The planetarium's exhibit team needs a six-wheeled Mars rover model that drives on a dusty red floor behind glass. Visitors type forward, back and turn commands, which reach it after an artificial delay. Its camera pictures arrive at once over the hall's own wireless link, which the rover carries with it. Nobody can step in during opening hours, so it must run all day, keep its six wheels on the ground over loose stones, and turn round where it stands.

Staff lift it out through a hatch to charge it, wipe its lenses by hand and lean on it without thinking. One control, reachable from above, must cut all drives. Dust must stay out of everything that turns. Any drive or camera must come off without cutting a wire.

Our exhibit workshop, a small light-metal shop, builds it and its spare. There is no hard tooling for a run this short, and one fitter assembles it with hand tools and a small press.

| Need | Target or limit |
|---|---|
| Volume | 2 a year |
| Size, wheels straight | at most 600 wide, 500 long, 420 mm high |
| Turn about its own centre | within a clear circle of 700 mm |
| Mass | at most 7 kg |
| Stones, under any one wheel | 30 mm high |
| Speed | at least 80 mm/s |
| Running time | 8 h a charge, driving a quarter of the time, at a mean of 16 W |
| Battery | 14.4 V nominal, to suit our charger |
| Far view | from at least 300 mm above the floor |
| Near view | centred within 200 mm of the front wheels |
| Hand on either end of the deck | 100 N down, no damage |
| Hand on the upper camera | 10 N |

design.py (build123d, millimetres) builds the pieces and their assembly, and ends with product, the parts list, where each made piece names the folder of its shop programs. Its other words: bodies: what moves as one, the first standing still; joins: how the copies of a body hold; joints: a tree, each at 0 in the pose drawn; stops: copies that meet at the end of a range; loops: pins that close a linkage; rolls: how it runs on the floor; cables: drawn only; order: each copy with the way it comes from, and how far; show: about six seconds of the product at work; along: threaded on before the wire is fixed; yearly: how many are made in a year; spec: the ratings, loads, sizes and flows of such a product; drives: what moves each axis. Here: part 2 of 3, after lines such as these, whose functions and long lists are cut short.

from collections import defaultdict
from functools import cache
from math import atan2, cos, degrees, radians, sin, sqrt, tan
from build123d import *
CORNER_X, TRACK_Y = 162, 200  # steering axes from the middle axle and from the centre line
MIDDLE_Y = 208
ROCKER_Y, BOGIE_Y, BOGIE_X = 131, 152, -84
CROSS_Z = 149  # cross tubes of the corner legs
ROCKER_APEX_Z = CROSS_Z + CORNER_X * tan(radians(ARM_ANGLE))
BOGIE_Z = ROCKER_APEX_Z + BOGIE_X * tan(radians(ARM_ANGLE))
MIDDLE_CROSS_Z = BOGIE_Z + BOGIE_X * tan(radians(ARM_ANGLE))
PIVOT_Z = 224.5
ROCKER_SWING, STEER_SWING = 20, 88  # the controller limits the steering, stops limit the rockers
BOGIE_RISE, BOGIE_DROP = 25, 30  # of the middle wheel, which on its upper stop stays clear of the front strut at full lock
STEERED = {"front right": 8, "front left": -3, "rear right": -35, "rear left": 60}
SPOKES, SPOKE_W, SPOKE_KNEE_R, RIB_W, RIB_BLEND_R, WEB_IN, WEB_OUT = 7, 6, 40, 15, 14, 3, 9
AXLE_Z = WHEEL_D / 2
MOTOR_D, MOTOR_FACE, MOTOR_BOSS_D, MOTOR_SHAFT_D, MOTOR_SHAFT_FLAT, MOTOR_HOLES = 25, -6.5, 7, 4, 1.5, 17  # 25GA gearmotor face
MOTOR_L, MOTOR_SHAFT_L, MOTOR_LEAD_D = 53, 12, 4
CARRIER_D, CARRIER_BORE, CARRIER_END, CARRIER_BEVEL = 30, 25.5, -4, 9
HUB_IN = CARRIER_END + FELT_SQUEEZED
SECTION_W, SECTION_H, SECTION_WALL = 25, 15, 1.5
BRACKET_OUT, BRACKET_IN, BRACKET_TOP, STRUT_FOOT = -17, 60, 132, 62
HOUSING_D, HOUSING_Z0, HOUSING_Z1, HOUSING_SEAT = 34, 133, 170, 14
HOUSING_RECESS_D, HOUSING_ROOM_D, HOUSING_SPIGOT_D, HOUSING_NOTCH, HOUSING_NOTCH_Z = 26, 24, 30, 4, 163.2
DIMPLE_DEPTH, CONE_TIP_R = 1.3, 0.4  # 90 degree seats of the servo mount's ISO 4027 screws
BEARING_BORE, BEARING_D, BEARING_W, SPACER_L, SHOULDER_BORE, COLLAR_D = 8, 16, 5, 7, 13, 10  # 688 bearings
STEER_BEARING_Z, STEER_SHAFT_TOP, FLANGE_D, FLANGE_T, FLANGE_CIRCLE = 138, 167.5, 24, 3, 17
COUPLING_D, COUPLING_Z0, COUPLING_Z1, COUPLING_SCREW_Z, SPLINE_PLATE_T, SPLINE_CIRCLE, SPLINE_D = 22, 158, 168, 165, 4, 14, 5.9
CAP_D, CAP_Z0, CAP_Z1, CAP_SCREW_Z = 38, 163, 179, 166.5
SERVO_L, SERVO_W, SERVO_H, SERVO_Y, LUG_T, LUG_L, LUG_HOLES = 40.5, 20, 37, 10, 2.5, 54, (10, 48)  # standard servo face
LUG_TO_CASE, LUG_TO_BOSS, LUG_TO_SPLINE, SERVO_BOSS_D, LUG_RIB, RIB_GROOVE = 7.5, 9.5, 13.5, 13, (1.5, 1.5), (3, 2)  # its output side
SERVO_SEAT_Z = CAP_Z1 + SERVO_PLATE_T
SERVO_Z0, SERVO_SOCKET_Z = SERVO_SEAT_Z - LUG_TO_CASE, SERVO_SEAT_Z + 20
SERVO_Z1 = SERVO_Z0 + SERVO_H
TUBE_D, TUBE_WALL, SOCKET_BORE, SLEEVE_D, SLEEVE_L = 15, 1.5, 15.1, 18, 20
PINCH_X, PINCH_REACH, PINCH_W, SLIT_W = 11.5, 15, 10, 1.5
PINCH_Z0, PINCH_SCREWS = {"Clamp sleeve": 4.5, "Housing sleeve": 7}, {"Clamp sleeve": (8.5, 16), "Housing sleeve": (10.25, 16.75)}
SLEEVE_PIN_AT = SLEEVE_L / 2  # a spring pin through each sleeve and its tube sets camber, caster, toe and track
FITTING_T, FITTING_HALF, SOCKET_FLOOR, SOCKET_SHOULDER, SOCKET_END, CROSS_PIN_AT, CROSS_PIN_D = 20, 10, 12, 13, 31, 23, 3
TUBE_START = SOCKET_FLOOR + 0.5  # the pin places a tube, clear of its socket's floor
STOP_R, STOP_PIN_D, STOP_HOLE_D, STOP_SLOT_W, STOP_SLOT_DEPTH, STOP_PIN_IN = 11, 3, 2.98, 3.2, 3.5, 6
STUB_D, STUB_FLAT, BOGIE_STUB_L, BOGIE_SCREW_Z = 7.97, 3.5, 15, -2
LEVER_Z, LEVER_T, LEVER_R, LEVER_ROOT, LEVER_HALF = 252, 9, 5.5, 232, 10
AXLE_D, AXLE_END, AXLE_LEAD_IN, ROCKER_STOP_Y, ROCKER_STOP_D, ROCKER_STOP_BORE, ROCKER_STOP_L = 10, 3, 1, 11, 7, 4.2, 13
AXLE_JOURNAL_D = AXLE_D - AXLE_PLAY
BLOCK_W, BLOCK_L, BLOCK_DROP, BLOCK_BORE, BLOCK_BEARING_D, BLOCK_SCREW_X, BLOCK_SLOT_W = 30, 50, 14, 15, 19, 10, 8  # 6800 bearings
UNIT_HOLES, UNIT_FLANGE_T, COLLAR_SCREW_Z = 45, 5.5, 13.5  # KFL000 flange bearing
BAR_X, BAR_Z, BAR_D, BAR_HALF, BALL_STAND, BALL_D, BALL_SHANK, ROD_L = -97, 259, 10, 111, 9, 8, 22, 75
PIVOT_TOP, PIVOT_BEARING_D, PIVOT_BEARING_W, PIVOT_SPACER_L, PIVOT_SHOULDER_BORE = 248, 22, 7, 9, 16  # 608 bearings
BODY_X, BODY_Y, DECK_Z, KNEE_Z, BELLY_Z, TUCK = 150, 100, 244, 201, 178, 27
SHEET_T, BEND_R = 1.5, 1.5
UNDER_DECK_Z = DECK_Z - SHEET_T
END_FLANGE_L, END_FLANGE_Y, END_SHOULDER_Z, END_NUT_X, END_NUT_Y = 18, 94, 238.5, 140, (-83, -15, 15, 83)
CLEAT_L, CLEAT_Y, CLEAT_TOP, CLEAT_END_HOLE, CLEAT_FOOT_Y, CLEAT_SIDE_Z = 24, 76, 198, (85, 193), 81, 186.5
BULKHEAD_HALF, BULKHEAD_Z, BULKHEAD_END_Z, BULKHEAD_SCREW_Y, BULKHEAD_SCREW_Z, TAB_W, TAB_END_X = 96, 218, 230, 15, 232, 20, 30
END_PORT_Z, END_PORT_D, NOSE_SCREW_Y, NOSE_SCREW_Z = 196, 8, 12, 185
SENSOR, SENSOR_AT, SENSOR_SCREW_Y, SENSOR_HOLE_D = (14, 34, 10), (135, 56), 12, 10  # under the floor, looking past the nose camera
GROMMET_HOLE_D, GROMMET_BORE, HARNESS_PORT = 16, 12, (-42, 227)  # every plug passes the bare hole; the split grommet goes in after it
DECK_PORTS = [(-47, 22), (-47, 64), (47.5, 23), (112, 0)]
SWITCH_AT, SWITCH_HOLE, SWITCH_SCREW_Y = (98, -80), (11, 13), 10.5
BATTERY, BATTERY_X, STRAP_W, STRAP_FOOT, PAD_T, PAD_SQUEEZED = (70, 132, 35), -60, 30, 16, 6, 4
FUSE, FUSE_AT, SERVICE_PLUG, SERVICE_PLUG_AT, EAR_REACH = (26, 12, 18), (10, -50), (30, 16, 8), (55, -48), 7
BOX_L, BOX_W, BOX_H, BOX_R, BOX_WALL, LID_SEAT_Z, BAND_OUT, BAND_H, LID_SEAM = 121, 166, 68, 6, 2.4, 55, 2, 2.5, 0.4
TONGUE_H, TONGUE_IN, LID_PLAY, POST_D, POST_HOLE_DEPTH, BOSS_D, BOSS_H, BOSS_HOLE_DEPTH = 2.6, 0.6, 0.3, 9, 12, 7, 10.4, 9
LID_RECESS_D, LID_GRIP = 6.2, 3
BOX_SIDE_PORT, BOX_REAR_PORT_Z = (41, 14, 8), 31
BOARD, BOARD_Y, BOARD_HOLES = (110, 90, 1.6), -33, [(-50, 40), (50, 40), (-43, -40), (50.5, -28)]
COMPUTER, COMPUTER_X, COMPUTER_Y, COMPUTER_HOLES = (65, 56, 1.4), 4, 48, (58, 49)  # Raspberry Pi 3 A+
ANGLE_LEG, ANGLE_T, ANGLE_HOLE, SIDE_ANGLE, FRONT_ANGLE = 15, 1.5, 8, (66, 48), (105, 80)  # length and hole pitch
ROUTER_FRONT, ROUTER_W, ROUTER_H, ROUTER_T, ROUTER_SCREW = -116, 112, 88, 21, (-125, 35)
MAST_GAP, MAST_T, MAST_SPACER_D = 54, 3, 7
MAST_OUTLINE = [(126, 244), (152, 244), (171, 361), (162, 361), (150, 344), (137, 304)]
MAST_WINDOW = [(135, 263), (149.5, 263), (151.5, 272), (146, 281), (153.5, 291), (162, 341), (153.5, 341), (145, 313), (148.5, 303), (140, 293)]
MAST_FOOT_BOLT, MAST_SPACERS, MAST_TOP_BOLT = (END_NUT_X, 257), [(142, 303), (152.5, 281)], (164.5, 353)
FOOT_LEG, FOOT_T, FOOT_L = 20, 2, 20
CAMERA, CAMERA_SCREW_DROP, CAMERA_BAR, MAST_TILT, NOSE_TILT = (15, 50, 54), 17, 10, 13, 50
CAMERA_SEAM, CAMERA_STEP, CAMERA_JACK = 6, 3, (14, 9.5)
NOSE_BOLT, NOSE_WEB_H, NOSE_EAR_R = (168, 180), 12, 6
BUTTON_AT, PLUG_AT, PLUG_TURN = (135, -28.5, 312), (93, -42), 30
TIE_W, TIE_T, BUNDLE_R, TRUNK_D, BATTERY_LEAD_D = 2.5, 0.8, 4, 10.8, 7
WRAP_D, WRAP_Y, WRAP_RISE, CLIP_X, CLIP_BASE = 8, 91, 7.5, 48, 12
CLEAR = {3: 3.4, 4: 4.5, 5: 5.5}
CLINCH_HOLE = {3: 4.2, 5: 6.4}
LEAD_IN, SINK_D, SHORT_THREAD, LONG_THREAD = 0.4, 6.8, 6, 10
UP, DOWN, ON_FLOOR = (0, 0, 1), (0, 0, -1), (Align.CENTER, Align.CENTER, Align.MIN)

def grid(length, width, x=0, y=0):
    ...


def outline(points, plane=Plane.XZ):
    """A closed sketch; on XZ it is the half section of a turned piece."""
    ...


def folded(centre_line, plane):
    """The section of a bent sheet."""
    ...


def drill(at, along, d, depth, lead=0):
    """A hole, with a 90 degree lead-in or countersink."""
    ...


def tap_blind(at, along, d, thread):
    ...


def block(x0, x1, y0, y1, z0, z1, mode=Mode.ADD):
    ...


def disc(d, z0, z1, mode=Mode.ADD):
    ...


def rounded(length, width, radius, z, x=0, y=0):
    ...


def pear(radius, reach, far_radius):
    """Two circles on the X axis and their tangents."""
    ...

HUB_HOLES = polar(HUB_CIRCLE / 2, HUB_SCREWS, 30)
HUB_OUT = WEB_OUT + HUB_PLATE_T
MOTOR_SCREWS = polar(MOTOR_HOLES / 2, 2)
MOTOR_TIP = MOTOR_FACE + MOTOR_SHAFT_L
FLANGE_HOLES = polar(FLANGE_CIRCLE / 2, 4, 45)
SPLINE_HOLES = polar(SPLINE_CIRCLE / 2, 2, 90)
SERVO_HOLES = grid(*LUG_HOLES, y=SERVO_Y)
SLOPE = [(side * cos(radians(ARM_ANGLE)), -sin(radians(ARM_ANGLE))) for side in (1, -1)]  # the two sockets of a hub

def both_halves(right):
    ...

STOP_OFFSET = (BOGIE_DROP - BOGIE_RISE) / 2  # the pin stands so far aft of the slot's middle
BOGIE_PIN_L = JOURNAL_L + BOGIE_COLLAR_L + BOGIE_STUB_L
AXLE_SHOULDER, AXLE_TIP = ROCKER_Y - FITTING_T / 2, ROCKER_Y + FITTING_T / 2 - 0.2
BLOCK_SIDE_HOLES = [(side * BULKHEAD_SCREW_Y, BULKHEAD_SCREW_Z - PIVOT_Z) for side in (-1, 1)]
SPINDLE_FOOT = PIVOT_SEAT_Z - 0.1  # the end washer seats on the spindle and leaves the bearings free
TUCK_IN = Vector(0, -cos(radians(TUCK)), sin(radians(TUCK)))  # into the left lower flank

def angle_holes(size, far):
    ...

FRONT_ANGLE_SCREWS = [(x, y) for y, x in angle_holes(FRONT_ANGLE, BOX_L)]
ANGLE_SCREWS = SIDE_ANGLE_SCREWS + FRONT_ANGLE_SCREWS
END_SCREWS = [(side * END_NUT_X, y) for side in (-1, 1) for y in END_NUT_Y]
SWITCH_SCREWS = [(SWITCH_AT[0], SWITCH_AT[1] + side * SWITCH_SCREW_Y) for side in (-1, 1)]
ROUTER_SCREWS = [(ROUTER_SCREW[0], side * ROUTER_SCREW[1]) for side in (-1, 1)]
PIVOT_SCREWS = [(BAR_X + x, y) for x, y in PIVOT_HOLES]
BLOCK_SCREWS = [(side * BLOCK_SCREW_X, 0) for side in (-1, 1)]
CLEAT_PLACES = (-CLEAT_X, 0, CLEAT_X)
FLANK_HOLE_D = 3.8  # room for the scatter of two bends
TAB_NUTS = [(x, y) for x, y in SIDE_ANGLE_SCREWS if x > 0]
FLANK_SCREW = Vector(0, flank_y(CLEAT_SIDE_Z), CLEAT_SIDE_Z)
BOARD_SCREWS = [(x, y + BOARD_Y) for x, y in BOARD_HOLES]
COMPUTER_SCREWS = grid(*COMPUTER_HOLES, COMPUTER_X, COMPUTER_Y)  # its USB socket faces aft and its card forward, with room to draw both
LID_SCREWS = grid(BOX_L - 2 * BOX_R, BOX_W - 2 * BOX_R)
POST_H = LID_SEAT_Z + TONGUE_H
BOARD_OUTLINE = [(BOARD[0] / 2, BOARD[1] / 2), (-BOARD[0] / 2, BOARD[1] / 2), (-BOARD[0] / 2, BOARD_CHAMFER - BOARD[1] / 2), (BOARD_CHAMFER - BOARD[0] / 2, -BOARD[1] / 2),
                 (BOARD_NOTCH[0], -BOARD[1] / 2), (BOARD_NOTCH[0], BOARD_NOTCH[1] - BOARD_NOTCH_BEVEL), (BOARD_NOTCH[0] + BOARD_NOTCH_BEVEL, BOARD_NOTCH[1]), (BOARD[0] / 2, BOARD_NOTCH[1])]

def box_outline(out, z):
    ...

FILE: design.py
@cache
def make_box():
    band_foot = LID_SEAT_Z - BAND_H
    with BuildPart() as box:
        extrude(box_outline(0, 0), LID_SEAT_Z)
        loft([box_outline(0, band_foot - BAND_OUT), box_outline(BAND_OUT, band_foot)])
        extrude(box_outline(BAND_OUT, band_foot), BAND_H)
        extrude(box_outline(-TONGUE_IN, LID_SEAT_Z), TONGUE_H)
        extrude(box_outline(-BOX_WALL, BOX_WALL), BOX_H, mode=Mode.SUBTRACT)
        for places, d, height, pilot, depth in ((BOARD_SCREWS, BOSS_D, BOSS_H, 2.3, BOSS_HOLE_DEPTH), (COMPUTER_SCREWS, BOSS_D, BOSS_H, 1.75, BOSS_HOLE_DEPTH),
                                                (LID_SCREWS, POST_D, POST_H, 2.3, POST_HOLE_DEPTH)):
            with Locations(*places):
                Cylinder(d / 2, height, align=ON_FLOOR)
            for x, y in places:
                drill((x, y, height), DOWN, pilot, depth)
        for x, y in BLOCK_SCREWS:
            drill((x, y, 0), UP, CLEAR[4], BOX_WALL)
        for x, y in DECK_PORTS[:3]:
            drill((x, y, 0), UP, GROMMET_HOLE_D + 3.5, BOX_WALL)
        x, z, d = BOX_SIDE_PORT
        drill((x, -BOX_W / 2, z), (0, 1, 0), d, BOX_WALL)
        drill((-BOX_L / 2, 0, BOX_REAR_PORT_Z), (1, 0, 0), GROMMET_HOLE_D, BOX_WALL)
    return box.part


@cache
def make_lid():
    """It seats on the box's tongue and posts; its band laps the tongue."""
    band_foot, band_top = LID_SEAT_Z + LID_SEAM, LID_SEAT_Z + LID_SEAM + BAND_H
    with BuildPart() as lid:
        extrude(box_outline(0, band_foot), BOX_H - band_foot)
        chamfer(lid.edges().group_by(Axis.Z)[-1], 1.2)
        extrude(box_outline(BAND_OUT, band_foot), BAND_H)
        loft([box_outline(BAND_OUT, band_top), box_outline(0, band_top + BAND_OUT)])
        extrude(box_outline(-BOX_WALL, band_foot), BOX_H - band_foot - BOX_WALL, mode=Mode.SUBTRACT)
        with Locations(*[(x, y, POST_H) for x, y in LID_SCREWS]):
            Cylinder(POST_D / 2, BOX_H - POST_H, align=ON_FLOOR)
        extrude(box_outline(LID_PLAY - TONGUE_IN, band_foot), POST_H - band_foot, mode=Mode.SUBTRACT)
        for x, y in LID_SCREWS:
            drill((x, y, POST_H), UP, 3.2, LID_GRIP)
            drill((x, y, BOX_H), DOWN, LID_RECESS_D, BOX_H - POST_H - LID_GRIP)
    return lid.part


@cache
def make_box_angle(size):
    """The heel lies along X, the foot points to +Y."""
    with BuildPart() as angle:
        block(-size[0] / 2, size[0] / 2, 0, ANGLE_LEG, 0, ANGLE_LEG)
        block(-size[0] / 2, size[0] / 2, ANGLE_T, ANGLE_LEG, ANGLE_T, ANGLE_LEG, Mode.SUBTRACT)
        for x, y in angle_holes(size, 0):
            drill((x, y, 0), UP, CLEAR[3], ANGLE_T)
    return angle.part


@cache
def make_controller_board():
    with BuildPart() as board:
        extrude(outline(BOARD_OUTLINE, Plane.XY), BOARD[2], dir=UP)
        for x, y in BOARD_HOLES:
            drill((x, y, 0), UP, 3.2, BOARD[2])
    return board.part


# ---- Mast and camera brackets
MAST_BOLTS = [MAST_FOOT_BOLT, *MAST_SPACERS, MAST_TOP_BOLT]
MAST_WINDOW_R = 3.5
FOOT_HOLE_Y, FOOT_HOLE_Z = MAST_GAP / 2 - END_NUT_Y[2], MAST_FOOT_BOLT[1] - DECK_Z
NOSE_LINE = [(x, y) for y, x in both_halves([(MAST_GAP / 2 + SHEET_T / 2, NOSE_BOLT[0] + NOSE_EAR_R + 1), (MAST_GAP / 2 + SHEET_T / 2, BODY_X + SHEET_T / 2)])]
NOSE_ROOT_X = BODY_X + 6
NOSE_CHEEK = [(BODY_X, NOSE_SCREW_Z - NOSE_WEB_H / 2), (NOSE_ROOT_X, NOSE_SCREW_Z - NOSE_WEB_H / 2), (NOSE_BOLT[0] - 2, NOSE_BOLT[1] - NOSE_EAR_R),
              (NOSE_BOLT[0] + 3, NOSE_BOLT[1] - NOSE_EAR_R), (NOSE_BOLT[0] + NOSE_EAR_R, NOSE_BOLT[1] - 3), (NOSE_BOLT[0] + NOSE_EAR_R, NOSE_BOLT[1] + 3),
              (NOSE_BOLT[0] + 3, NOSE_BOLT[1] + NOSE_EAR_R), (NOSE_ROOT_X, NOSE_SCREW_Z + NOSE_WEB_H / 2), (BODY_X, NOSE_SCREW_Z + NOSE_WEB_H / 2)]


@cache
def make_mast_plate():
    with BuildPart() as plate:
        with BuildSketch() as blank:
            Polygon(*MAST_OUTLINE, align=None)
            fillet(blank.vertices(), 1.5)
        extrude(amount=MAST_T)
        with BuildSketch() as window:
            Polygon(*MAST_WINDOW, align=None)
            fillet(window.vertices(), MAST_WINDOW_R)
        extrude(amount=MAST_T, mode=Mode.SUBTRACT)
        for x, y in MAST_BOLTS:
            drill((x, y, 0), UP, CLEAR[4], MAST_T)
    return plate.part


@cache
def make_mast_foot():
    with BuildPart() as foot:
        block(-FOOT_L / 2, FOOT_L / 2, 0, FOOT_LEG, 0, FOOT_LEG)
        block(-FOOT_L / 2, FOOT_L / 2, FOOT_T, FOOT_LEG, FOOT_T, FOOT_LEG, Mode.SUBTRACT)
        drill((0, FOOT_HOLE_Y, 0), UP, FLANK_HOLE_D, FOOT_T)
        drill((0, 0, FOOT_HOLE_Z), (0, 1, 0), CLEAR[4], FOOT_T)
    return foot.part


@cache
def make_mast_spacer():
    with BuildPart() as spacer:
        disc(MAST_SPACER_D, -MAST_GAP / 2, MAST_GAP / 2)
        for side in (-1, 1):
            tap_blind((0, 0, side * MAST_GAP / 2), (0, 0, -side), 4, LONG_THREAD + 1)
    return spacer.part


@cache
def make_camera_bar():
    with BuildPart() as bar:
        Box(CAMERA_BAR, MAST_GAP, CAMERA_BAR)
        for side in (-1, 1):
            tap_blind((0, side * MAST_GAP / 2, 0), (0, -side, 0), 4, LONG_THREAD + 1)
        drill((-CAMERA_BAR / 2, 0, 0), (1, 0, 0), CLEAR[4], CAMERA_BAR)
    return bar.part


@cache
def make_nose_bracket():
    with BuildPart() as bracket:
        extrude(folded(NOSE_LINE, Plane.XY.offset(NOSE_SCREW_Z)), 20, both=True)
        extrude(outline(NOSE_CHEEK), MAST_GAP, both=True, mode=Mode.INTERSECT)
        drill((NOSE_BOLT[0], -MAST_GAP, NOSE_BOLT[1]), (0, 1, 0), CLEAR[4], 2 * MAST_GAP)
        for side in (-1, 1):
            drill((BODY_X, side * NOSE_SCREW_Y, NOSE_SCREW_Z), (1, 0, 0), CLEAR[3], SHEET_T)
    return bracket.part


# ---- Bought units
@cache
def make_gearmotor():
    with BuildPart() as motor:
        disc(MOTOR_D, MOTOR_FACE - 23, MOTOR_FACE)
        disc(MOTOR_D - 0.6, MOTOR_FACE - 45, MOTOR_FACE - 23)
        disc(MOTOR_D - 3, MOTOR_FACE - MOTOR_L, MOTOR_FACE - 45)  # dust cap of the encoder
        block(-8, 8, -3, 4, MOTOR_FACE - MOTOR_L - 5.5, MOTOR_FACE - MOTOR_L)  # side-entry JST PH socket, its mouth upward
        block(-7, 7, -1, 4, MOTOR_FACE - MOTOR_L - 4.8, MOTOR_FACE - MOTOR_L - 0.3, Mode.SUBTRACT)
        disc(MOTOR_BOSS_D, MOTOR_FACE, CARRIER_END)
        drill((0, 0, CARRIER_END), DOWN, MOTOR_SHAFT_D + 0.06, 12)
        for x, y in MOTOR_SCREWS:
            drill((x, y, MOTOR_FACE), DOWN, 3, 5)
    return motor.part


@cache
def make_motor_shaft():
    with BuildPart() as shaft:
        disc(MOTOR_SHAFT_D, CARRIER_END - 12, MOTOR_TIP)
        block(MOTOR_SHAFT_FLAT, 3, -3, 3, HUB_IN, MOTOR_TIP, Mode.SUBTRACT)
    return shaft.part


@cache
def make_servo():
    with BuildPart() as servo:
        extrude(rounded(SERVO_W, SERVO_L, 2, SERVO_Z0, y=SERVO_Y), SERVO_Z1 - SERVO_Z0)
        chamfer(servo.edges().group_by(Axis.Z)[-1], 0.8)
        for z in (SERVO_SEAT_Z + 6, SERVO_Z1 - 6):  # seams of the three-part case
            extrude(rounded(SERVO_W + 2, SERVO_L + 2, 2, z, y=SERVO_Y), 0.4, mode=Mode.SUBTRACT)
            extrude(rounded(SERVO_W - 0.6, SERVO_L - 0.6, 1.7, z, y=SERVO_Y), 0.4)
        extrude(rounded(SERVO_W - 1, LUG_L, 2, SERVO_SEAT_Z, y=SERVO_Y), LUG_T)
        for x, y in SERVO_HOLES:
            drill((x, y, SERVO_SEAT_Z), UP, 4.5, LUG_T)
        for x, y in grid(SERVO_W - 5, SERVO_L - 5, y=SERVO_Y):
            drill((x, y, SERVO_Z1), DOWN, 3.2, 1.5)
        block(-LUG_RIB[0] / 2, LUG_RIB[0] / 2, SERVO_Y - LUG_L / 2, SERVO_Y + LUG_L / 2, SERVO_SEAT_Z - LUG_RIB[1], SERVO_SEAT_Z)
        disc(SERVO_BOSS_D, SERVO_SEAT_Z - LUG_TO_BOSS, SERVO_Z0)
        drill((0, 0, SERVO_SEAT_Z - LUG_TO_BOSS), UP, SPLINE_D + 0.06, 8)
        with Locations((0, SERVO_Y + SERVO_L / 2, SERVO_SOCKET_Z)):  # keyed socket of its lead
            Box(8, 10, 4.5, mode=Mode.SUBTRACT)
    return servo.part


@cache
def make_servo_output():
    with BuildPart() as spline:
        disc(SPLINE_D, SERVO_SEAT_Z - LUG_TO_SPLINE, SERVO_SEAT_Z - LUG_TO_BOSS + 8)  # 25-tooth spline
    return spline.part


@cache
def make_spline_plate():
    with BuildPart() as plate:
        disc(COUPLING_D, 0, SPLINE_PLATE_T)
        drill((0, 0, SPLINE_PLATE_T), DOWN, SPLINE_D, SPLINE_PLATE_T, LEAD_IN)
        for x, y in SPLINE_HOLES:
            drill((x, y, SPLINE_PLATE_T), DOWN, CLEAR[3], SPLINE_PLATE_T, (SINK_D - CLEAR[3]) / 2)
    return plate.part


@cache
def make_flange_bearing():
    with BuildPart() as unit:
        for side in (-1, 1):
            extrude(pear(18, side * UNIT_HOLES / 2, 7.5), UNIT_FLANGE_T)
        disc(32, UNIT_FLANGE_T, 11.5)
        drill((0, 0, 0), UP, 15.06, 11.5)
        for side in (-1, 1):
            drill((side * UNIT_HOLES / 2, 0, 0), UP, 7, UNIT_FLANGE_T)
    return unit.part


@cache
def make_flange_bearing_ring():
    with BuildPart() as ring:
        disc(15, 1, 12)
        disc(17, 11.6, 15.5)  # locking collar
        drill((0, 0, 0), UP, AXLE_D, 15.5)
        drill((0, 0, COLLAR_SCREW_Z), (0, 1, 0), 3, 9)
    return ring.part


@cache
def make_ball_stud():
    with BuildPart() as stud:
        Sphere(BALL_D / 2)
        disc(4.5, -BALL_STAND, 0)
        disc(5, -BALL_STAND - 10, -BALL_STAND)
        with BuildSketch(Plane.XY.offset(-BALL_STAND)):
            RegularPolygon(3.5, 6, major_radius=False)
        extrude(amount=2.5)
    return stud.part


@cache
def make_ball_socket():
    with BuildPart() as cup:
        Sphere(6.5)
        with Locations(Plane((4, 0, 0), z_dir=(1, 0, 0))):
            Cylinder(4, BALL_SHANK - 4, align=ON_FLOOR)
        block(-7, 6, -7, 7, -7, -2, Mode.SUBTRACT)  # seat of the sealing cap
        Sphere(BALL_D / 2 + 0.03, mode=Mode.SUBTRACT)
        drill((BALL_SHANK, 0, 0), (-1, 0, 0), 5, 11)
    return cup.part


LINK_LEAN = (AXLE_SHOULDER + LEVER_T - BAR_HALF) / -BAR_X  # the links run inward toward the bar


def cap_section(radius, z):
    with BuildSketch(Plane.XY.offset(z)) as section:
        with Locations((-z * LINK_LEAN, 0)):
            Circle(radius)
    return section.sketch


@cache
def make_ball_cap():
    """It leans with the stud; its rubber lip is drawn open by the room that the neck needs as the bar swings."""
    with BuildPart() as cap:
        loft([cap_section(4, -4.5), cap_section(5.4, -2)])
        loft([cap_section(2.6, -5.5), cap_section(4.4, -1)], mode=Mode.SUBTRACT)
    return cap.part


CAMERA_TOP, LENS_D = CAMERA_SCREW_DROP, 12


@cache
def make_camera():
    """It looks along X; the origin is its mounting thread."""
    t, w, h = CAMERA
    with BuildPart() as camera:
        block(0, t, -w / 2, w / 2, CAMERA_TOP - h, CAMERA_TOP)
        fillet(camera.edges().filter_by(Axis.X), 2)
        block(CAMERA_SEAM, CAMERA_SEAM + 0.4, -w, w, -h, h, Mode.SUBTRACT)  # seam of the case
        block(CAMERA_SEAM, CAMERA_SEAM + 0.4, 0.8 - w / 2, w / 2 - 0.8, CAMERA_TOP - h + 0.8, CAMERA_TOP - 0.8)
        block(0, CAMERA_SEAM, -w, w, CAMERA_TOP - CAMERA_STEP, CAMERA_TOP, Mode.SUBTRACT)  # the rear shell is the shorter
        drill((0, *CAMERA_JACK), (1, 0, 0), 4, 5)  # supply socket
        with Locations((5, w / 2 - 6, CAMERA_TOP - CAMERA_STEP)):
            Cylinder(2.5, 8 + CAMERA_STEP, align=ON_FLOOR)
        with Locations(Plane((5, w / 2 - 2, CAMERA_TOP + 8), z_dir=(0, -1, 0))):  # folded aerial
            Cone(3, 2.4, 54, align=ON_FLOOR)
        drill((t, 0, 0), (-1, 0, 0), LENS_D, 2)
        drill((t, 0, -19), (-1, 0, 0), 1.5, 1)  # microphone
        drill((0, 0, 0), (1, 0, 0), 4, 7)  # mounting thread
    return camera.part


@cache
def make_camera_lens():
    with BuildPart() as lens:
        disc(LENS_D, 0, 1.8)
    return lens.part


ROUTER_PORT_Z, ROUTER_SEAM_Z, ROUTER_GROOVES = 26, 68, (4, 6.5, 9, 11.5)


@cache
def make_router():
    """Its front face is at x = 0."""
    with BuildPart() as router:
        with BuildSketch(Plane.YZ):
            with BuildLine():
                Polyline((-ROUTER_W / 2, ROUTER_H - 5), (-ROUTER_W / 2, 0), (ROUTER_W / 2, 0), (ROUTER_W / 2, ROUTER_H - 5))
                ThreePointArc((ROUTER_W / 2, ROUTER_H - 5), (0, ROUTER_H), (-ROUTER_W / 2, ROUTER_H - 5))
            make_face()
        extrude(amount=ROUTER_T, dir=(-1, 0, 0))
        extrude(outline([(0, 0), (0, ROUTER_H - 12), (-2, ROUTER_H), (6 - ROUTER_T, ROUTER_H), (-ROUTER_T, 0)]), ROUTER_W, both=True, mode=Mode.INTERSECT)
        block(-1, 0, -38, 38, 44, 68, Mode.SUBTRACT)
        for y in (-32, -16, 0, 16):
            block(-8, 0, y - 6, y + 6, ROUTER_PORT_Z - 5, ROUTER_PORT_Z + 5, Mode.SUBTRACT)
        drill((0, 34, ROUTER_PORT_Z), (-1, 0, 0), 6, 8)
        for y in range(-12, 13, 6):
            block(-3, 0, y - 1, y + 1, ROUTER_H - 14, ROUTER_H - 6, Mode.SUBTRACT)  # vents
        for x in ROUTER_GROOVES:  # vents along its top
            with BuildSketch(Plane.YZ.offset(-x)):
                with BuildLine():
                    Polyline((4 - ROUTER_W / 2, ROUTER_H - 6), (4 - ROUTER_W / 2, ROUTER_H), (ROUTER_W / 2 - 4, ROUTER_H), (ROUTER_W / 2 - 4, ROUTER_H - 6))
                    ThreePointArc((ROUTER_W / 2 - 4, ROUTER_H - 6), (0, ROUTER_H - 2), (4 - ROUTER_W / 2, ROUTER_H - 6))
                make_face()
            extrude(amount=1.2, dir=(-1, 0, 0), mode=Mode.SUBTRACT)
        with Locations(*[(0, side * ROUTER_W / 2, ROUTER_SEAM_Z) for side in (-1, 1)]):  # seam of its cap
            Box(2 * ROUTER_T, 1.2, 0.6, mode=Mode.SUBTRACT)
        for x, y in ROUTER_SCREWS:
            drill((x - ROUTER_FRONT, y, 0), UP, 3, 7)  # threads of its desk stand
    return router.part


@cache
def make_battery():
    with BuildPart() as pack:
        Box(*BATTERY, align=ON_FLOOR)
        fillet(pack.edges().filter_by(Axis.Y), 4)
    return pack.part


@cache
def make_computer():
    length, width, t = COMPUTER
    with BuildPart() as computer:
        extrude(rounded(length, width, 3, 0), t)
        for x, y in grid(*COMPUTER_HOLES):
            drill((x, y, 0), UP, 2.7, t)
        block(length / 2 - 12, length / 2 + 2, -3, 10, t, t + 7)  # USB socket
        for x, wide, high, over in ((-22, 8, 3, 1), (-0.5, 15, 6.5, 1.5), (21, 7, 6, 2.5)):  # supply, HDMI and audio sockets
            block(x - wide / 2, x + wide / 2, -width / 2 - over, 8 - width / 2, t, t + high)
        block(-length / 2 - 2.5, 12 - length / 2, -6, 6, -1.4, 0)  # memory card
        block(-25.5, 25.5, 22, 27, t, t + 8.5)  # pin header
        block(-12, 2, -4, 10, t, t + 2.4)
    return computer.part


@cache
def make_range_sensor():
    """It looks along X and hangs under z = 0; its socket stands up through the floor."""
    length, width, height = SENSOR
    with BuildPart() as sensor:
        block(-length / 2, length / 2, -width / 2, width / 2, -height, 0)
        block(-2, 2, -4, 4, 0, 5)
        drill((length / 2, 0, -height / 2), (-1, 0, 0), 6, 1)
        for side in (-1, 1):
            drill((0, side * SENSOR_SCREW_Y, 0), DOWN, 3, 7)
    return sensor.part


@cache
def make_lead_unit(size):
    """The case of a fuse holder or a plug in a lead, with its mounting ear."""
    length, width, height = size
    ear = width / 2 + EAR_REACH
    with BuildPart() as unit:
        extrude(rounded(length, width, 2, 0), height)
        extrude(rounded(9, 2 * EAR_REACH, 3, 0, y=ear - 3), 2)
        drill((0, ear, 0), UP, CLEAR[3], 2)
    return unit.part


@cache
def make_main_switch():
    with BuildPart() as switch:
        extrude(rounded(12, 28, 3, 0), 2)
        extrude(rounded(10, 14, 2, 2), 14)
        fillet(switch.edges().group_by(Axis.Z)[-1], 1.8)
        extrude(rounded(SWITCH_HOLE[0] - 0.6, SWITCH_HOLE[1] - 0.6, 1, 0), -14)
        for side in (-1, 1):
            drill((0, side * SWITCH_SCREW_Y, 0), UP, CLEAR[3], 2)
    return switch.part


BUTTON_D, BUTTON_H = 9, 12


@cache
def make_stop_button():
    with BuildPart() as button:
        revolve(outline([(0, -6), (2, -6), (BUTTON_D / 2, 0), (BUTTON_D / 2, BUTTON_H), (0, BUTTON_H)]), Axis.Z)
    return button.part


@cache
def make_stop_knob():
    with BuildPart() as knob:
        disc(7.5, BUTTON_H, BUTTON_H + 3.5)
        fillet(knob.edges().group_by(Axis.Z)[-1], 2)
    return knob.part


@cache
def make_battery_plug():
    with BuildPart() as plug:
        Box(22, 15.5, 8, align=ON_FLOOR)
        chamfer(plug.edges().filter_by(Axis.X).group_by(Axis.Y)[0], 2.5)
    return plug.part


@cache
def make_grommet(wall, sleeve=1.5):
    with BuildPart() as grommet:
        disc(GROMMET_HOLE_D + 3, -wall - 1.5, 1.5)
        disc(GROMMET_HOLE_D + 3, -wall, 0, Mode.SUBTRACT)
        disc(GROMMET_HOLE_D, -wall, sleeve)
        drill((0, 0, sleeve), DOWN, GROMMET_BORE, sleeve + wall + 1.5)
    return grommet.part


@cache
def make_cable_tie(radius, reach, far_radius):
    """A band round a tube at the origin and a bundle beside it."""
    with BuildPart() as tie:
        extrude(pear(radius + TIE_T, reach, far_radius + TIE_T), TIE_W / 2, both=True)
        extrude(pear(radius, reach, far_radius), TIE_W / 2, both=True, mode=Mode.SUBTRACT)
        block(-radius - 3, -radius - 0.3, -1.8, 1.8, -1.8, 1.8)
    return tie.part


@cache
def make_lead_tie(width, depth, lead_d):
    """A band round a flat bar, whose face is at x = 0, and a lead that lies on that face."""
    arch = lead_d - width / 2
    with BuildPart() as tie:
        with BuildSketch():
            for grow, mode in ((TIE_T, Mode.ADD), (0, Mode.SUBTRACT)):
                with Locations((arch, 0)):
                    Rectangle(arch + depth + grow, width + 2 * grow, align=(Align.MAX, Align.CENTER), mode=mode)
                    Circle(width / 2 + grow, mode=mode)
        extrude(amount=TIE_W / 2, both=True)
        block(-depth - 3, -depth - 0.3, -1.8, 1.8, -1.8, 1.8)
    return tie.part


@cache
def make_cable_clip():
    with BuildPart() as clip:
        extrude(rounded(CLIP_BASE, CLIP_BASE, 1.5, 0), 1.5)
        block(-2.5, 2.5, -2, 2, 0, WRAP_RISE)
        with Locations(Plane((0, 0, WRAP_RISE), z_dir=(1, 0, 0))):
            Cylinder(WRAP_D / 2 + 1, 5)
            Cylinder(WRAP_D / 2, 5, mode=Mode.SUBTRACT)
    return clip.part


@cache
def make_relief_tie(d):
    """A band drawn tight round a lead behind a wall, where its head takes a pull."""
    with BuildPart() as tie:
        disc(d + 2 * TIE_T, 0, TIE_W)
        block(d / 2 + 0.3, d / 2 + 3, -1.8, 1.8, 0, TIE_W)
        drill((0, 0, 0), UP, d, TIE_W)
    return tie.part


# ---- Standard parts
HEADS = {("ISO4762", 3): (5.5, 3), ("ISO4762", 4): (7, 4), ("ISO4762", 5): (8.5, 5), ("ISO7380", 3): (5.7, 1.65), ("ISO7380", 4): (7.6, 2.2),
         ("ISO7380", 5): (9.5, 2.75), ("TAPPING", 2.9): (5.5, 2.4), ("TAPPING", 2.2): (4.2, 1.8)}

@cache
def make_screw(kind, d, length):
    r, tip = d / 2, 0.12 * d
    point = [(0, -length), (0.1 * d, -length), (r, 0.8 * d - length)] if kind == "TAPPING" else [(0, -length), (r - tip, -length), (r, tip - length)]
    if kind == "ISO4027":
        point = [(0, -length), (CONE_TIP_R, -length), (r, r - CONE_TIP_R - length)]
    across, high = HEADS.get((kind, d), (d, 0))
    head = {"ISO4762": [(r, 0), (across / 2, 0), (across / 2, 0.9 * high), (0.45 * across, high)], "ISO10642": [(r, -0.62 * d), (1.12 * d, 0)],
            "ISO4026": [(r, 0)], "ISO4027": [(r, 0)], "ROD": [(r, 0)]}.get(kind, [(r, 0), (across / 2, 0), (across / 2, 0.15 * high), (0.42 * across, 0.6 * high), (0.24 * across, high)])
    with BuildPart() as screw:
        revolve(outline([*point, *head, (0, high)]), Axis.Z)
        if kind != "ROD":
            with BuildSketch(Plane.XY.offset(high)):
                RegularPolygon({"ISO4762": 0.4, "ISO4026": 0.25, "ISO4027": 0.25}.get(kind, 0.3) * d, 6, major_radius=False)
            extrude(amount=-0.35 * d, mode=Mode.SUBTRACT)
    return screw.part


@cache
def make_nut(d, across, high, collar=0):
    with BuildPart() as nut:
        with BuildSketch():
            RegularPolygon(across / 2, 6, major_radius=False)
        extrude(amount=high)
        if collar:
            disc(across - 0.5, high, collar)
        drill((0, 0, 0), UP, d, high + collar)
    return nut.part


@cache
def make_ring(bore, outside, width):
    with BuildPart() as ring:
        disc(outside, 0, width)
        drill((0, 0, 0), UP, bore, width)
    return ring.part


@cache
def make_clinch_nut(d, across, high):
    with BuildPart() as nut:
        disc(across, 0, high)
        disc(CLINCH_HOLE[d], -0.9, 0)
        drill((0, 0, -0.9), UP, d, high + 0.9)
    return nut.part


@cache
def make_pin(d, length):
    with BuildPart() as pin:
        disc(d, 0, length)
        chamfer(pin.edges().filter_by(GeomType.CIRCLE), 0.3)
    return pin.part


# ---- Where each copy stands, what carries it, and how it is put in
AT, BODIES, JOINS, ORDER, JOINTS, DRIVES, STOPS, LOOPS, WHEELS, CABLES = defaultdict(list), {"body": []}, [], [], [], [], [], [], [], []
STRUTS = {}
SIDES, ENDS = {"right": -1, "left": 1}, {"front": Pos(), "rear": Rot(0, 0, 180)}
FLIP, X_UP, Y_UP = Rot(180, 0, 0), Rot(0, 90, 0), Rot(-90, 0, 0)
BUTTON_M3_6, BUTTON_M3_8, MAST_SCREW = "Button screw M3x6, nylon patch", "Button screw M3x8, nylon patch", "Cap screw M4x12, nylon patch"
SET_M3, SET_M4, CAP_M3_10 = "Set screw M3x6, thread lock", "Set screw M4x6, thread lock", "Cap screw M3x10, nylon patch"
CONE_M3, CONE_SCREW_L = "Cone-point set screw M3x5, thread lock", 5


def frame(origin, z_dir, x_dir=None):
    return Location(Plane(origin=origin, x_dir=x_dir, z_dir=z_dir))


def spot(at, *local):
    return (at * Pos(*local)).position


def way(at, *local):
    return spot(at, *(local or UP)) - at.position


def listed(vector):
    return [round(v, 4) for v in vector]


def copy(piece, body, at):
    AT[piece].append(at)
    BODIES.setdefault(body, []).append(name := f"{piece}-{len(AT[piece])}")
    return name


def step(steps, names, coming=None, travel=30):
    steps.append({"put": names, **({"from": listed(coming), "travel": travel} if coming is not None and steps else {})})
    return names


def put(steps, piece, body, at, coming=UP, travel=30):
    """One copy; it comes from a direction of its own frame."""
    return step(steps, [copy(piece, body, at)], way(at, *coming), travel)[0]


def put_all(steps, piece, body, places, coming=UP, travel=16):
    return step(steps, [copy(piece, body, at) for at in places], way(places[0], *coming), travel)


def group(name, steps):
    ORDER.append({"group": name, "steps": steps})
    return ["@" + name]


def join(first, second, kind):
    JOINS.append([first, second, kind])


def hinge(name, on, at, axis, **more):
    JOINTS.append({"name": name, "type": "hinge", "on": on, "moves": name, "at": listed(at), "axis": list(axis), **more})


def put_bearing(steps, size, housing, fixed, turning, at, travel, coming=DOWN):
    """A ball bearing comes from a direction of its own frame; the inner ring's name is returned."""
    outer, inner = step(steps, [copy(f"Bearing {size} outer ring", fixed, at), copy(f"Bearing {size} inner ring", turning, at)], way(at, *coming), travel)
    join(outer, housing, "glue")  # retaining compound, against a shoulder
    return inner


def push_fit(rings, shaft):
    for ring in rings:
        join(ring, shaft, "press")  # size on size: a light press in the 688 and 608 bearings


def put_bearing_pair(steps, housing, fixed, turning, mouth, name, shaft_steps, size=688, width=BEARING_W, spacer="Bearing spacer", spacer_l=SPACER_L):
    """The near bearing is pressed on its shaft first, by its inner ring. The shaft is then pressed into the deep one,
    to a depth stop, while an anvil backs that inner ring through the shoulder's bore."""
    deep = put_bearing(steps, size, housing, fixed, turning, mouth * Pos(0, 0, width + spacer_l), 30)
    put(steps, spacer, fixed, mouth * Pos(0, 0, width), DOWN)
    near = put_bearing(shaft_steps, size, housing, fixed, turning, mouth, 35, UP)
    step(steps, group(name, shaft_steps), -way(mouth), 45)
    return [deep, near]


def put_end_screw(steps, body, at):
    put(steps, "Washer M5", body, at, travel=10)
    put(steps, "Button screw M5x8, thread lock", body, at * Pos(0, 0, 1), travel=12)


def put_cross_pin(steps, body, centre, outward, fitting, tube):
    pin = put(steps, "Spring pin", body, frame(centre - outward * SLEEVE_D / 2, outward), travel=22)
    join(pin, fitting, "press")
    join(pin, tube, "press")


def pinch(steps, body, sleeve, at, tube):
    """The pin places the sleeve on its tube, then two screws take up the play."""
    across = way(at, 0, 1, 0)
    put_cross_pin(steps, body, spot(at, 0, 0, SLEEVE_PIN_AT), across if across.Z > -0.1 else -across, sleeve, tube)
    put_all(steps, CAP_M3_10, body, [at * Pos(PINCH_X, PINCH_W / 2, z) * Y_UP for z in PINCH_SCREWS[sleeve.split("-")[0]]])
    join(sleeve, tube, "clamp")


def build_bracket(name, body, leg, arm_piece):
    """Arm, strut and motor carrier are TIG welded in a jig."""
    steps = []
    arm = put(steps, arm_piece, body, leg * Pos(0, 0, BRACKET_TOP))
    strut = STRUTS[name] = put(steps, "Bracket strut", body, leg * Pos(0, BRACKET_IN, AXLE_Z), DOWN)
    carrier = put(steps, "Motor carrier", body, leg * Pos(0, 0, AXLE_Z) * Rot(90, 0, 0), (0, -1, 0))
    join(arm, strut, "weld")
    join(strut, carrier, "weld")
    return steps, arm


def fit_drive(steps, name, body, leg, drum_piece):
    axle, wheel = leg * Pos(0, 0, AXLE_Z) * Rot(90, 0, 0), f"{name} wheel"
    motor = step(steps, [copy("Gearmotor", body, axle), copy("Gearmotor shaft", wheel, axle)], -way(axle), 75)
    put_all(steps, "Countersunk screw M3x6, thread lock", body, [axle * Pos(x, y, CARRIER_END) for x, y in MOTOR_SCREWS])
    put(steps, "Felt washer", body, axle * Pos(0, 0, CARRIER_END), travel=15)
    put(steps, "Wheel hub", wheel, axle, travel=15)
    put(steps, SET_M3, wheel, axle * Rot(0, 0, 180) * Pos(MOTOR_SHAFT_D / 2 + 6, 0, 0) * X_UP, travel=12)
    casting = []
    drum, tread = put(casting, drum_piece, wheel, axle), copy("Wheel tread", wheel, axle)
    casting.append({"put": [tread], "in_place": "poured"})
    join(tread, drum, "overmould")  # cast cold on the primed drum
    step(steps, group(f"{name} drum", casting), way(axle), 70)
    put(steps, "Hub plate", wheel, axle * Pos(0, 0, WEB_OUT), travel=50)
    put_all(steps, "Cap screw M3x12, nylon patch", wheel, [axle * Pos(x, y, HUB_OUT) for x, y in HUB_HOLES], travel=55)
    left = way(axle) * (1 if way(axle).Y > 0 else -1)
    hinge(wheel, body, axle.position, listed(left))
    DRIVES.append({"joint": wheel, "by": motor, "rated": 0.5, "peak": 0.9, "speed": 100, "brake": False})
    WHEELS.append([wheel, tread])


def leg_frame(x, y, side):
    return Pos(x, side * y, 0) * Rot(0, 0, 90 + 90 * side)


def build_corner(name, carrier, head):
    """A steering head with its bracket, motor and wheel."""
    body, leg, steps = f"{name} steering", head * Rot(0, 0, STEERED[name]), []
    hinge(body, carrier, spot(head, 0, 0, CROSS_Z), UP, range=[-STEER_SWING - STEERED[name], STEER_SWING - STEERED[name]])
    housing = put(steps, "Steering housing", carrier, head)
    sleeve_at = head * frame((0, HOUSING_SEAT, CROSS_Z), (0, 1, 0), DOWN)
    sleeve = put(steps, "Housing sleeve", carrier, sleeve_at)
    join(housing, sleeve, "weld")
    bracket, arm = build_bracket(name, body, leg, "Corner arm")
    nuts = [copy("Clinch nut M3", body, leg * Pos(x, y, BRACKET_TOP - SECTION_WALL) * FLIP) for x, y in FLANGE_HOLES]
    bracket.append({"put": nuts, "path": [[0, 0, -3], listed(way(leg, 0, -30, 0))]})  # on an anvil through the arm's open mouth
    for nut in nuts:
        join(nut, arm, "press")
    shaft = put(bracket, "Steering shaft", body, leg, travel=10)
    put_all(bracket, BUTTON_M3_8, body, [leg * Pos(x, y, BRACKET_TOP + FLANGE_T) for x, y in FLANGE_HOLES], travel=45)
    push_fit(put_bearing_pair(steps, housing, carrier, body, head * Pos(0, 0, STEER_BEARING_Z), f"{name} bracket", bracket), shaft)
    put(steps, "Steering coupling", body, leg, travel=20)
    put(steps, SET_M3, body, leg * Pos(STUB_FLAT + 6, 0, COUPLING_SCREW_Z) * X_UP, travel=20)
    plate = put(steps, "Spline plate", body, leg * Pos(0, 0, COUPLING_Z1), travel=10)
    put_all(steps, "Countersunk screw M3x8, thread lock", body, [leg * Pos(x, y, COUPLING_Z1 + SPLINE_PLATE_T) for x, y in SPLINE_HOLES])
    put(steps, "Servo mount", carrier, head, travel=20)
    for turn in (0, 180):
        put(steps, CONE_M3, carrier, head * Rot(0, 0, turn) * Pos(0, HOUSING_SPIGOT_D / 2 - DIMPLE_DEPTH + CONE_TIP_R + CONE_SCREW_L, CAP_SCREW_Z) * Y_UP, travel=8)
    servo = step(steps, [copy("Steering servo", carrier, head), copy("Servo output", body, leg)], UP, 20)
    join(servo[1], plate, "press")
    put_all(steps, "Washer M3", carrier, [head * Pos(x, y, SERVO_SEAT_Z + LUG_T) for x, y in SERVO_HOLES], travel=40)
    put_all(steps, BUTTON_M3_6, carrier, [head * Pos(x, y, SERVO_SEAT_Z + LUG_T + 0.5) for x, y in SERVO_HOLES], travel=40)
    DRIVES.append({"joint": body, "by": servo, "rated": 0.6, "peak": 1.5, "speed": 60, "brake": False})
    fit_drive(steps, name, body, leg, "Corner wheel")
    return group(f"{name} leg", steps), sleeve, sleeve_at


def build_middle(name, carrier, leg):
    steps, arm = build_bracket(name, carrier, leg, "Middle arm")
    centre = spot(leg, 0, 0, MIDDLE_CROSS_Z)
    post = put(steps, "Middle post", carrier, frame(centre, DOWN, (0, 1, 0)), DOWN)
    sleeve_at = frame(centre + (0, SLEEVE_L / 2, 0), (0, -1, 0), (1, 0, 0))
    sleeve = put(steps, "Clamp sleeve", carrier, sleeve_at, (0, 1, 0))
    join(arm, post, "weld")
    join(post, sleeve, "weld")
    fit_drive(steps, name, carrier, leg, "Middle wheel")
    return group(f"{name} leg", steps), sleeve, sleeve_at


def downhill(forward):
    return Vector(forward * SLOPE[0][0], 0, SLOPE[0][1])


def uphill_normal(forward):
    return Vector(-forward * SLOPE[0][1], 0, SLOPE[0][0])


def put_tube(steps, piece, body, hub, apex, forward, side):
    tube = put(steps, piece, body, frame(apex + downhill(forward) * TUBE_START, downhill(forward), (0, 1, 0)))
    put_cross_pin(steps, body, apex + downhill(forward) * CROSS_PIN_AT, Vector(0, side, 0), hub, tube)
    return tube


def hang_leg(steps, name, body, tube, centre, forward, side, cross_piece, leg):
    """An elbow is clamped on the end of a tube, and the leg on the elbow's cross tube."""
    inward, elbow = Vector(0, -side, 0), []
    along = inward.cross(uphill_normal(forward))
    sleeve_at = frame(centre - along * SLEEVE_L / 2, along, inward)
    sleeve = put(elbow, "Clamp sleeve", body, sleeve_at)
    cross = put(elbow, cross_piece, body, frame(centre, -inward, along))
    join(sleeve, cross, "weld")
    step(steps, group(f"{name} elbow", elbow), downhill(forward), 30)
    pinch(steps, body, sleeve, sleeve_at, tube)
    step(steps, leg[0], -inward, 130)
    pinch(steps, body, leg[1], leg[2], cross)


def rocker_apex(side):
    return Vector(0, side * ROCKER_Y, ROCKER_APEX_Z)


def bogie_apex(side):
    return Vector(BOGIE_X, side * BOGIE_Y, BOGIE_Z)


def facing(side, *at):
    """Z points out of that side of the rover, Y up."""
    return Pos(*at) * Rot(0, 0, 90 + 90 * side) * Rot(90, 0, 0)


def build_side(hand, side):
    rocker, bogie, out = f"{hand} rocker", f"{hand} bogie", Vector(0, side, 0)
    hinge(rocker, "body", (0, side * ROCKER_Y, PIVOT_Z), (0, 1, 0), range=[-ROCKER_SWING, ROCKER_SWING], holds_by="load", lifted=True)
    hinge(bogie, rocker, bogie_apex(side), (0, 1, 0), range=[-BOGIE_RISE, BOGIE_DROP], holds_by="load", lifted=True)
    steps, bogie_at = [], facing(side, bogie_apex(side))
    bogie_hub = put(steps, "Bogie hub", bogie, bogie_at)
    middle_tube = put_tube(steps, "Bogie front tube", bogie, bogie_hub, bogie_apex(side), 1, side)
    rear_tube = put_tube(steps, "Bogie rear tube", bogie, bogie_hub, bogie_apex(side), -1, side)
    bogie_frame = group(f"{bogie} frame", steps)

    steps, hub_at = [], facing(side, rocker_apex(side))
    hub = put(steps, "Rocker hub", rocker, hub_at)
    axle_at = facing(side, 0, 0, PIVOT_Z)
    put(steps, "Rocker axle", rocker, axle_at, DOWN)
    put(steps, SET_M4, rocker, axle_at * Pos(0, -STUB_FLAT - 6, ROCKER_Y) * Rot(90, 0, 0), travel=25)
    put_end_screw(steps, rocker, axle_at * Pos(0, 0, ROCKER_Y + FITTING_T / 2))
    front_tube = put_tube(steps, "Rocker front tube", rocker, hub, rocker_apex(side), 1, side)
    short_tube = put_tube(steps, "Rocker rear tube", rocker, hub, rocker_apex(side), -1, side)
    eye = Vector(BOGIE_X, side * ROCKER_Y, BOGIE_Z)
    end_at = frame(eye, out, -downhill(-1))
    end = put(steps, "Rocker end", rocker, end_at, (-1, 0, 0))
    put_cross_pin(steps, rocker, spot(end_at, CROSS_PIN_AT, 0, 0), out, end, short_tube)
    # The pin takes its deep bearing first and goes in stub first; the near bearing is pressed on by its inner ring, to a depth stop, with the stub on an anvil
    pin_steps, mouth = [], end_at * Pos(0, 0, -FITTING_T / 2)
    pin_at = bogie_at * Pos(0, 0, BOGIE_STUB_L - FITTING_T / 2 - BOGIE_PIN_L)
    pin = put(pin_steps, "Bogie pin", bogie, pin_at)
    deep = put_bearing(pin_steps, 688, end, rocker, bogie, mouth * Pos(0, 0, BEARING_W + SPACER_L), 20)
    step(steps, group(f"{bogie} pin", pin_steps), -out, 40)
    put(steps, "Bearing spacer", rocker, mouth * Pos(0, 0, BEARING_W), DOWN)
    push_fit([deep, put_bearing(steps, 688, end, rocker, bogie, mouth, 20)], pin)
    put_end_screw(steps, bogie, pin_at * FLIP)
    stop = put(steps, "Bogie stop pin", rocker, frame(eye + spot(Rot(0, STOP_OFFSET, 0), 0, side * (FITTING_T / 2 - STOP_PIN_IN), -STOP_R), out), travel=12)
    join(stop, end, "press")
    STOPS.extend({"joint": bogie, "at": at, "between": [bogie_hub, stop]} for at in (-BOGIE_RISE, BOGIE_DROP))
    step(steps, bogie_frame, out, 30)
    put(steps, SET_M4, bogie, bogie_at * Pos(0, STUB_FLAT + 6, BOGIE_SCREW_Z) * Y_UP, travel=12)
    for place, body, tube, x, y, z, forward, cross in (("front", rocker, front_tube, CORNER_X, ROCKER_Y, CROSS_Z, 1, "Front cross tube"),
                                                       ("middle", bogie, middle_tube, 0, BOGIE_Y, MIDDLE_CROSS_Z, 1, "Middle cross tube"),
                                                       ("rear", bogie, rear_tube, -CORNER_X, BOGIE_Y, CROSS_Z, -1, "Rear cross tube")):
        name = f"{place} {hand}"
        leg = build_corner(name, body, leg_frame(x, TRACK_Y, side)) if x else build_middle(name, body, leg_frame(x, MIDDLE_Y, side))
        hang_leg(steps, name, body, tube, Vector(x, side * y, z), forward, side, cross, leg)
    wall = facing(side, 0, side * BODY_Y, PIVOT_Z)
    step(steps, [copy("Flange bearing", "body", wall), copy("Flange bearing ring", rocker, wall)], -out, BODY_Y + 20)
    return group(f"{hand} side", steps), wall


def build_link(hand, side):
    """Two angle ball joints on a threaded rod tie the rocker's lever to the differential bar."""
    link, out, steps = f"{hand} link", Vector(0, side, 0), []
    ends = [(f"{hand} rocker", Vector(0, side * (AXLE_SHOULDER + LEVER_T + BALL_STAND), LEVER_Z)), ("differential", Vector(BAR_X, side * (BAR_HALF + BALL_STAND), BAR_Z))]
    aft, middle = (ends[1][1] - ends[0][1]).normalized(), (ends[0][1] + ends[1][1]) / 2
    put(steps, "Link rod", link, frame(middle + aft * ROD_L / 2, aft))
    for (body, ball), inward in zip(ends, (aft, -aft)):
        put(steps, "Nut M5", link, frame(ball + inward * BALL_SHANK, inward), DOWN, 18)
        step(steps, [copy("Ball joint socket", link, frame(ball, out - aft * out.dot(aft), inward)), copy("Ball joint stud, thread lock", body, frame(ball, out)),
                     copy("Ball joint cap", link, frame(ball, out - aft * out.dot(aft), aft))], -inward, 15)
    JOINTS.append({"name": link, "type": "ball", "on": ends[0][0], "moves": link, "at": listed(ends[0][1]), "axis": listed(aft), "slack": True})  # the rod may roll between its balls
    LOOPS.append({"between": [link, "differential"], "at": listed(ends[1][1]), "axis": listed(out), "type": "ball"})
    return group(link + " rod", steps)


def on_deck(places, rise=0):
    return [Pos(x, y, DECK_Z + rise) for x, y in places]


def under_deck(places):
    return [Pos(x, y, UNDER_DECK_Z) * FLIP for x, y in places]


def put_clinch_nuts(steps, plate, turned, places):
    for nut in put_all(steps, "Clinch nut M3", "body", [turned * Pos(x, y, UNDER_DECK_Z - SHEET_T) * FLIP for x, y in places], travel=5):
        join(nut, plate, "press")


def build_camera(name, bolt, tilt):
    steps, at = [], Pos(bolt[0], 0, bolt[1]) * Rot(0, tilt, 0)
    put(steps, "Camera bar", "body", at)
    seat = at * Pos(CAMERA_BAR / 2, 0, 0)
    step(steps, [copy("Camera", "body", seat), copy("Camera lens", "body", seat * Pos(CAMERA[0] - 2, 0, 0) * X_UP)], way(at, 1, 0, 0), 10)
    put(steps, "Cap screw M4x16, nylon patch", "body", at * Pos(-CAMERA_BAR / 2, 0, 0) * Rot(0, -90, 0), travel=20)
    return group(name, steps), seat


def put_side_bolts(steps, places, side, y):
    put_all(steps, "Washer M4", "body", [facing(side, x, side * y, z) for x, z in places], travel=10)
    put_all(steps, MAST_SCREW, "body", [facing(side, x, side * (y + 0.8), z) for x, z in places])


MAIN = []
SHELL = put(MAIN, "Body shell", "body", Pos())
for side in SIDES.values():
    for nut in put_all(MAIN, "Clinch nut M5", "body", [facing(-side, k * UNIT_HOLES / 2, side * (BODY_Y - SHEET_T), PIVOT_Z) for k in (-1, 1)], travel=5):
        join(nut, SHELL, "press")

# The axle block slides in between its bulkheads, from the open front end
steps, BLOCK_AT = [], Pos(0, 0, PIVOT_Z)
BLOCK = put(steps, "Axle block", "body", BLOCK_AT)
for hand, side in SIDES.items():
    put_bearing(steps, 6800, BLOCK, "body", f"{hand} rocker", facing(side, 0, side * BLOCK_L / 2, PIVOT_Z) * FLIP, 10)
for end, turned in ENDS.items():
    nutted = []
    put_clinch_nuts(nutted, put(nutted, "Bulkhead", "body", turned), turned, TAB_NUTS)
    step(steps, group(f"{end} bulkhead", nutted), way(turned, 1, 0, 0), 10)
    put_all(steps, BUTTON_M3_6, "body", [turned * BLOCK_AT * Pos(BLOCK_W / 2 + SHEET_T, y, z) * X_UP for y, z in BLOCK_SIDE_HOLES])
step(MAIN, group("axle block", steps), (1, 0, 0), BODY_X + TAB_END_X + 5)
for at in on_deck(DECK_PORTS) + [facing(side, HARNESS_PORT[0], side * BODY_Y, HARNESS_PORT[1]) for side in SIDES.values()]:
    put(MAIN, "Grommet", "body", at, travel=8)
for side in SIDES.values():
    turned = Rot(0, 0, 90 - 90 * side)
    put_all(MAIN, "Cleat", "body", [turned * Pos(x, 0, 0) for x in CLEAT_PLACES], (0, -1, 0), 20)
    put_all(MAIN, BUTTON_M3_6, "body", [turned * frame(FLANK_SCREW + (x, 0, 0), -TUCK_IN) for x in CLEAT_PLACES])

# The differential bar swings on a spindle through the rear deck
steps, spindle_steps, PIVOT = [], [], Pos(BAR_X, 0, 0)
housing = put(steps, "Pivot housing", "body", PIVOT)
spindle = put(spindle_steps, "Differential spindle", "differential", PIVOT)
push_fit(put_bearing_pair(steps, housing, "body", "differential", PIVOT * Pos(0, 0, PIVOT_TOP) * FLIP, "differential spindle", spindle_steps,
                          608, PIVOT_BEARING_W, "Pivot spacer", PIVOT_SPACER_L), spindle)
put_end_screw(steps, "differential", PIVOT * Pos(0, 0, SPINDLE_FOOT) * FLIP)
step(MAIN, group("differential pivot", steps), DOWN, 100)
put_all(MAIN, BUTTON_M3_6, "body", on_deck(PIVOT_SCREWS))
put(MAIN, "Differential bar", "differential", PIVOT * Pos(0, 0, BAR_Z) * Y_UP, travel=130)
put(MAIN, SET_M4, "differential", PIVOT * Pos(0, 0, BAR_Z + BAR_D / 2 + 6), travel=10)

# The box is screwed through the deck into the axle block, and its side angles into the bulkheads
BOX_AT = Pos(0, 0, DECK_Z)
put(MAIN, "Electronics box", "body", BOX_AT)
put_all(MAIN, "Washer M4", "body", on_deck(BLOCK_SCREWS, BOX_WALL), travel=75)
put_all(MAIN, MAST_SCREW, "body", on_deck(BLOCK_SCREWS, BOX_WALL + 0.8), travel=75)
put(MAIN, "Box grommet", "body", BOX_AT * Pos(-BOX_L / 2, 0, BOX_REAR_PORT_Z) * Rot(0, -90, 0), travel=8)
for side in SIDES.values():
    put(MAIN, "Side angle", "body", BOX_AT * Rot(0, 0, 90 - 90 * side) * Pos(0, BOX_W / 2, 0), (0, 1, 0))
put(MAIN, "Front angle", "body", BOX_AT * Rot(0, 0, -90) * Pos(0, BOX_L / 2, 0), (0, 1, 0))
put_all(MAIN, BUTTON_M3_8, "body", on_deck(ANGLE_SCREWS, ANGLE_T))
put_all(MAIN, "Lock nut M3", "body", under_deck(FRONT_ANGLE_SCREWS), travel=7)
put(MAIN, "Main switch", "body", Pos(*SWITCH_AT, DECK_Z))
put_all(MAIN, CAP_M3_10, "body", on_deck(SWITCH_SCREWS, 2))
put_all(MAIN, "Lock nut M3", "body", under_deck(SWITCH_SCREWS), travel=7)
put(MAIN, "Router", "body", Pos(ROUTER_FRONT, 0, DECK_Z))
put_all(MAIN, BUTTON_M3_6, "body", under_deck(ROUTER_SCREWS))

for end, turned in ENDS.items():
    steps, face = [], turned * Pos(BODY_X, 0, 0)
    put_clinch_nuts(steps, put(steps, "End plate", "body", face), turned, [(END_NUT_X, y) for y in END_NUT_Y])
    if end == "front":
        put(steps, "Nose bracket", "body", Pos(), (1, 0, 0))
        put_all(steps, BUTTON_M3_8, "body", [face * Pos(SHEET_T, k * NOSE_SCREW_Y, NOSE_SCREW_Z) * X_UP for k in (-1, 1)])
        put_all(steps, "Lock nut M3", "body", [face * Pos(-SHEET_T, k * NOSE_SCREW_Y, NOSE_SCREW_Z) * X_UP * FLIP for k in (-1, 1)], travel=7)
    step(MAIN, group(f"{end} plate", steps), way(face, 1, 0, 0), 30)
    put_all(MAIN, BUTTON_M3_6, "body", [face * Pos(0, k * CLEAT_END_HOLE[0], CLEAT_END_HOLE[1]) * X_UP for k in (-1, 1)])
MAST_SCREWS = [(END_NUT_X, y) for y in END_NUT_Y[1:3]]
put_all(MAIN, BUTTON_M3_6, "body", on_deck([p for p in END_SCREWS if p not in MAST_SCREWS]))
put_all(MAIN, "Mast foot", "body", [Pos(END_NUT_X, side * MAST_GAP / 2, DECK_Z) * Rot(0, 0, 90 + 90 * side) for side in SIDES.values()])
put_all(MAIN, BUTTON_M3_8, "body", on_deck(MAST_SCREWS, FOOT_T))

steps = []
mast_camera, MAST_CAMERA = build_camera("mast camera", MAST_TOP_BOLT, MAST_TILT)
MAST_PLATE = put(steps, "Mast plate", "body", Pos(0, -MAST_GAP / 2, 0) * Rot(90, 0, 0))
put_all(steps, "Mast spacer", "body", [Pos(x, 0, z) * Y_UP for x, z in MAST_SPACERS])
step(steps, mast_camera, (0, 1, 0), 20)
put(steps, "Mast plate", "body", Pos(0, MAST_GAP / 2 + MAST_T, 0) * Rot(90, 0, 0), DOWN)
for side in SIDES.values():
    put_side_bolts(steps, MAST_BOLTS[1:], side, MAST_GAP / 2 + MAST_T)
step(MAIN, group("mast", steps), UP, 30)
for side in SIDES.values():
    put_side_bolts(MAIN, [MAST_FOOT_BOLT], side, MAST_GAP / 2 + MAST_T)
    put(MAIN, "Lock nut M4", "body", facing(-side, MAST_FOOT_BOLT[0], side * (MAST_GAP / 2 - FOOT_T), MAST_FOOT_BOLT[1]), travel=10)
BUTTON = step(MAIN, [copy("Stop button", "body", Pos(BUTTON_AT)), copy("Stop button knob", "body", Pos(BUTTON_AT))], (-1, 0, 0), 15)[0]
MAIN.append({"put": [tie := copy("Button tie", "body", Pos(BUTTON_AT) * Pos(0, 0, 4))], "in_place": "tied"})
join(tie, BUTTON, "tie")
join(tie, MAST_PLATE, "tie")

# Each flange bearing rides in on its axle, and is screwed down only when the axle stands in the inner bearing and has centred it
for hand, side in SIDES.items():
    suspension, wall = build_side(hand, side)
    step(MAIN, suspension, (0, side, 0), 130)
    put_all(MAIN, "Washer M5", "body", [wall * Pos(k * UNIT_HOLES / 2, 0, UNIT_FLANGE_T) for k in (-1, 1)], travel=45)
    put_all(MAIN, "Cap screw M5x12, nylon patch", "body", [wall * Pos(k * UNIT_HOLES / 2, 0, UNIT_FLANGE_T + 1) for k in (-1, 1)], travel=50)
    put(MAIN, "Set screw M3x3, thread lock", f"{hand} rocker", Pos(0, side * (BODY_Y + COLLAR_SCREW_Z), PIVOT_Z + AXLE_JOURNAL_D / 2 + 3), travel=6)
    flat = Pos(0, side * ROCKER_STOP_Y, PIVOT_Z - STUB_FLAT) * FLIP
    stop = put(MAIN, "Stop sleeve", f"{hand} rocker", flat)
    put(MAIN, "Cap screw M4x20, thread lock", f"{hand} rocker", flat * Pos(0, 0, ROCKER_STOP_L))
    STOPS.extend({"joint": f"{hand} rocker", "at": at, "between": [stop, BLOCK]} for at in (-ROCKER_SWING, ROCKER_SWING))
hinge("differential", "body", (BAR_X, 0, BAR_Z), UP, range=[-5, 5], holds_by="load", lifted=True)  # the two links set it, and the rockers' stops end its swing
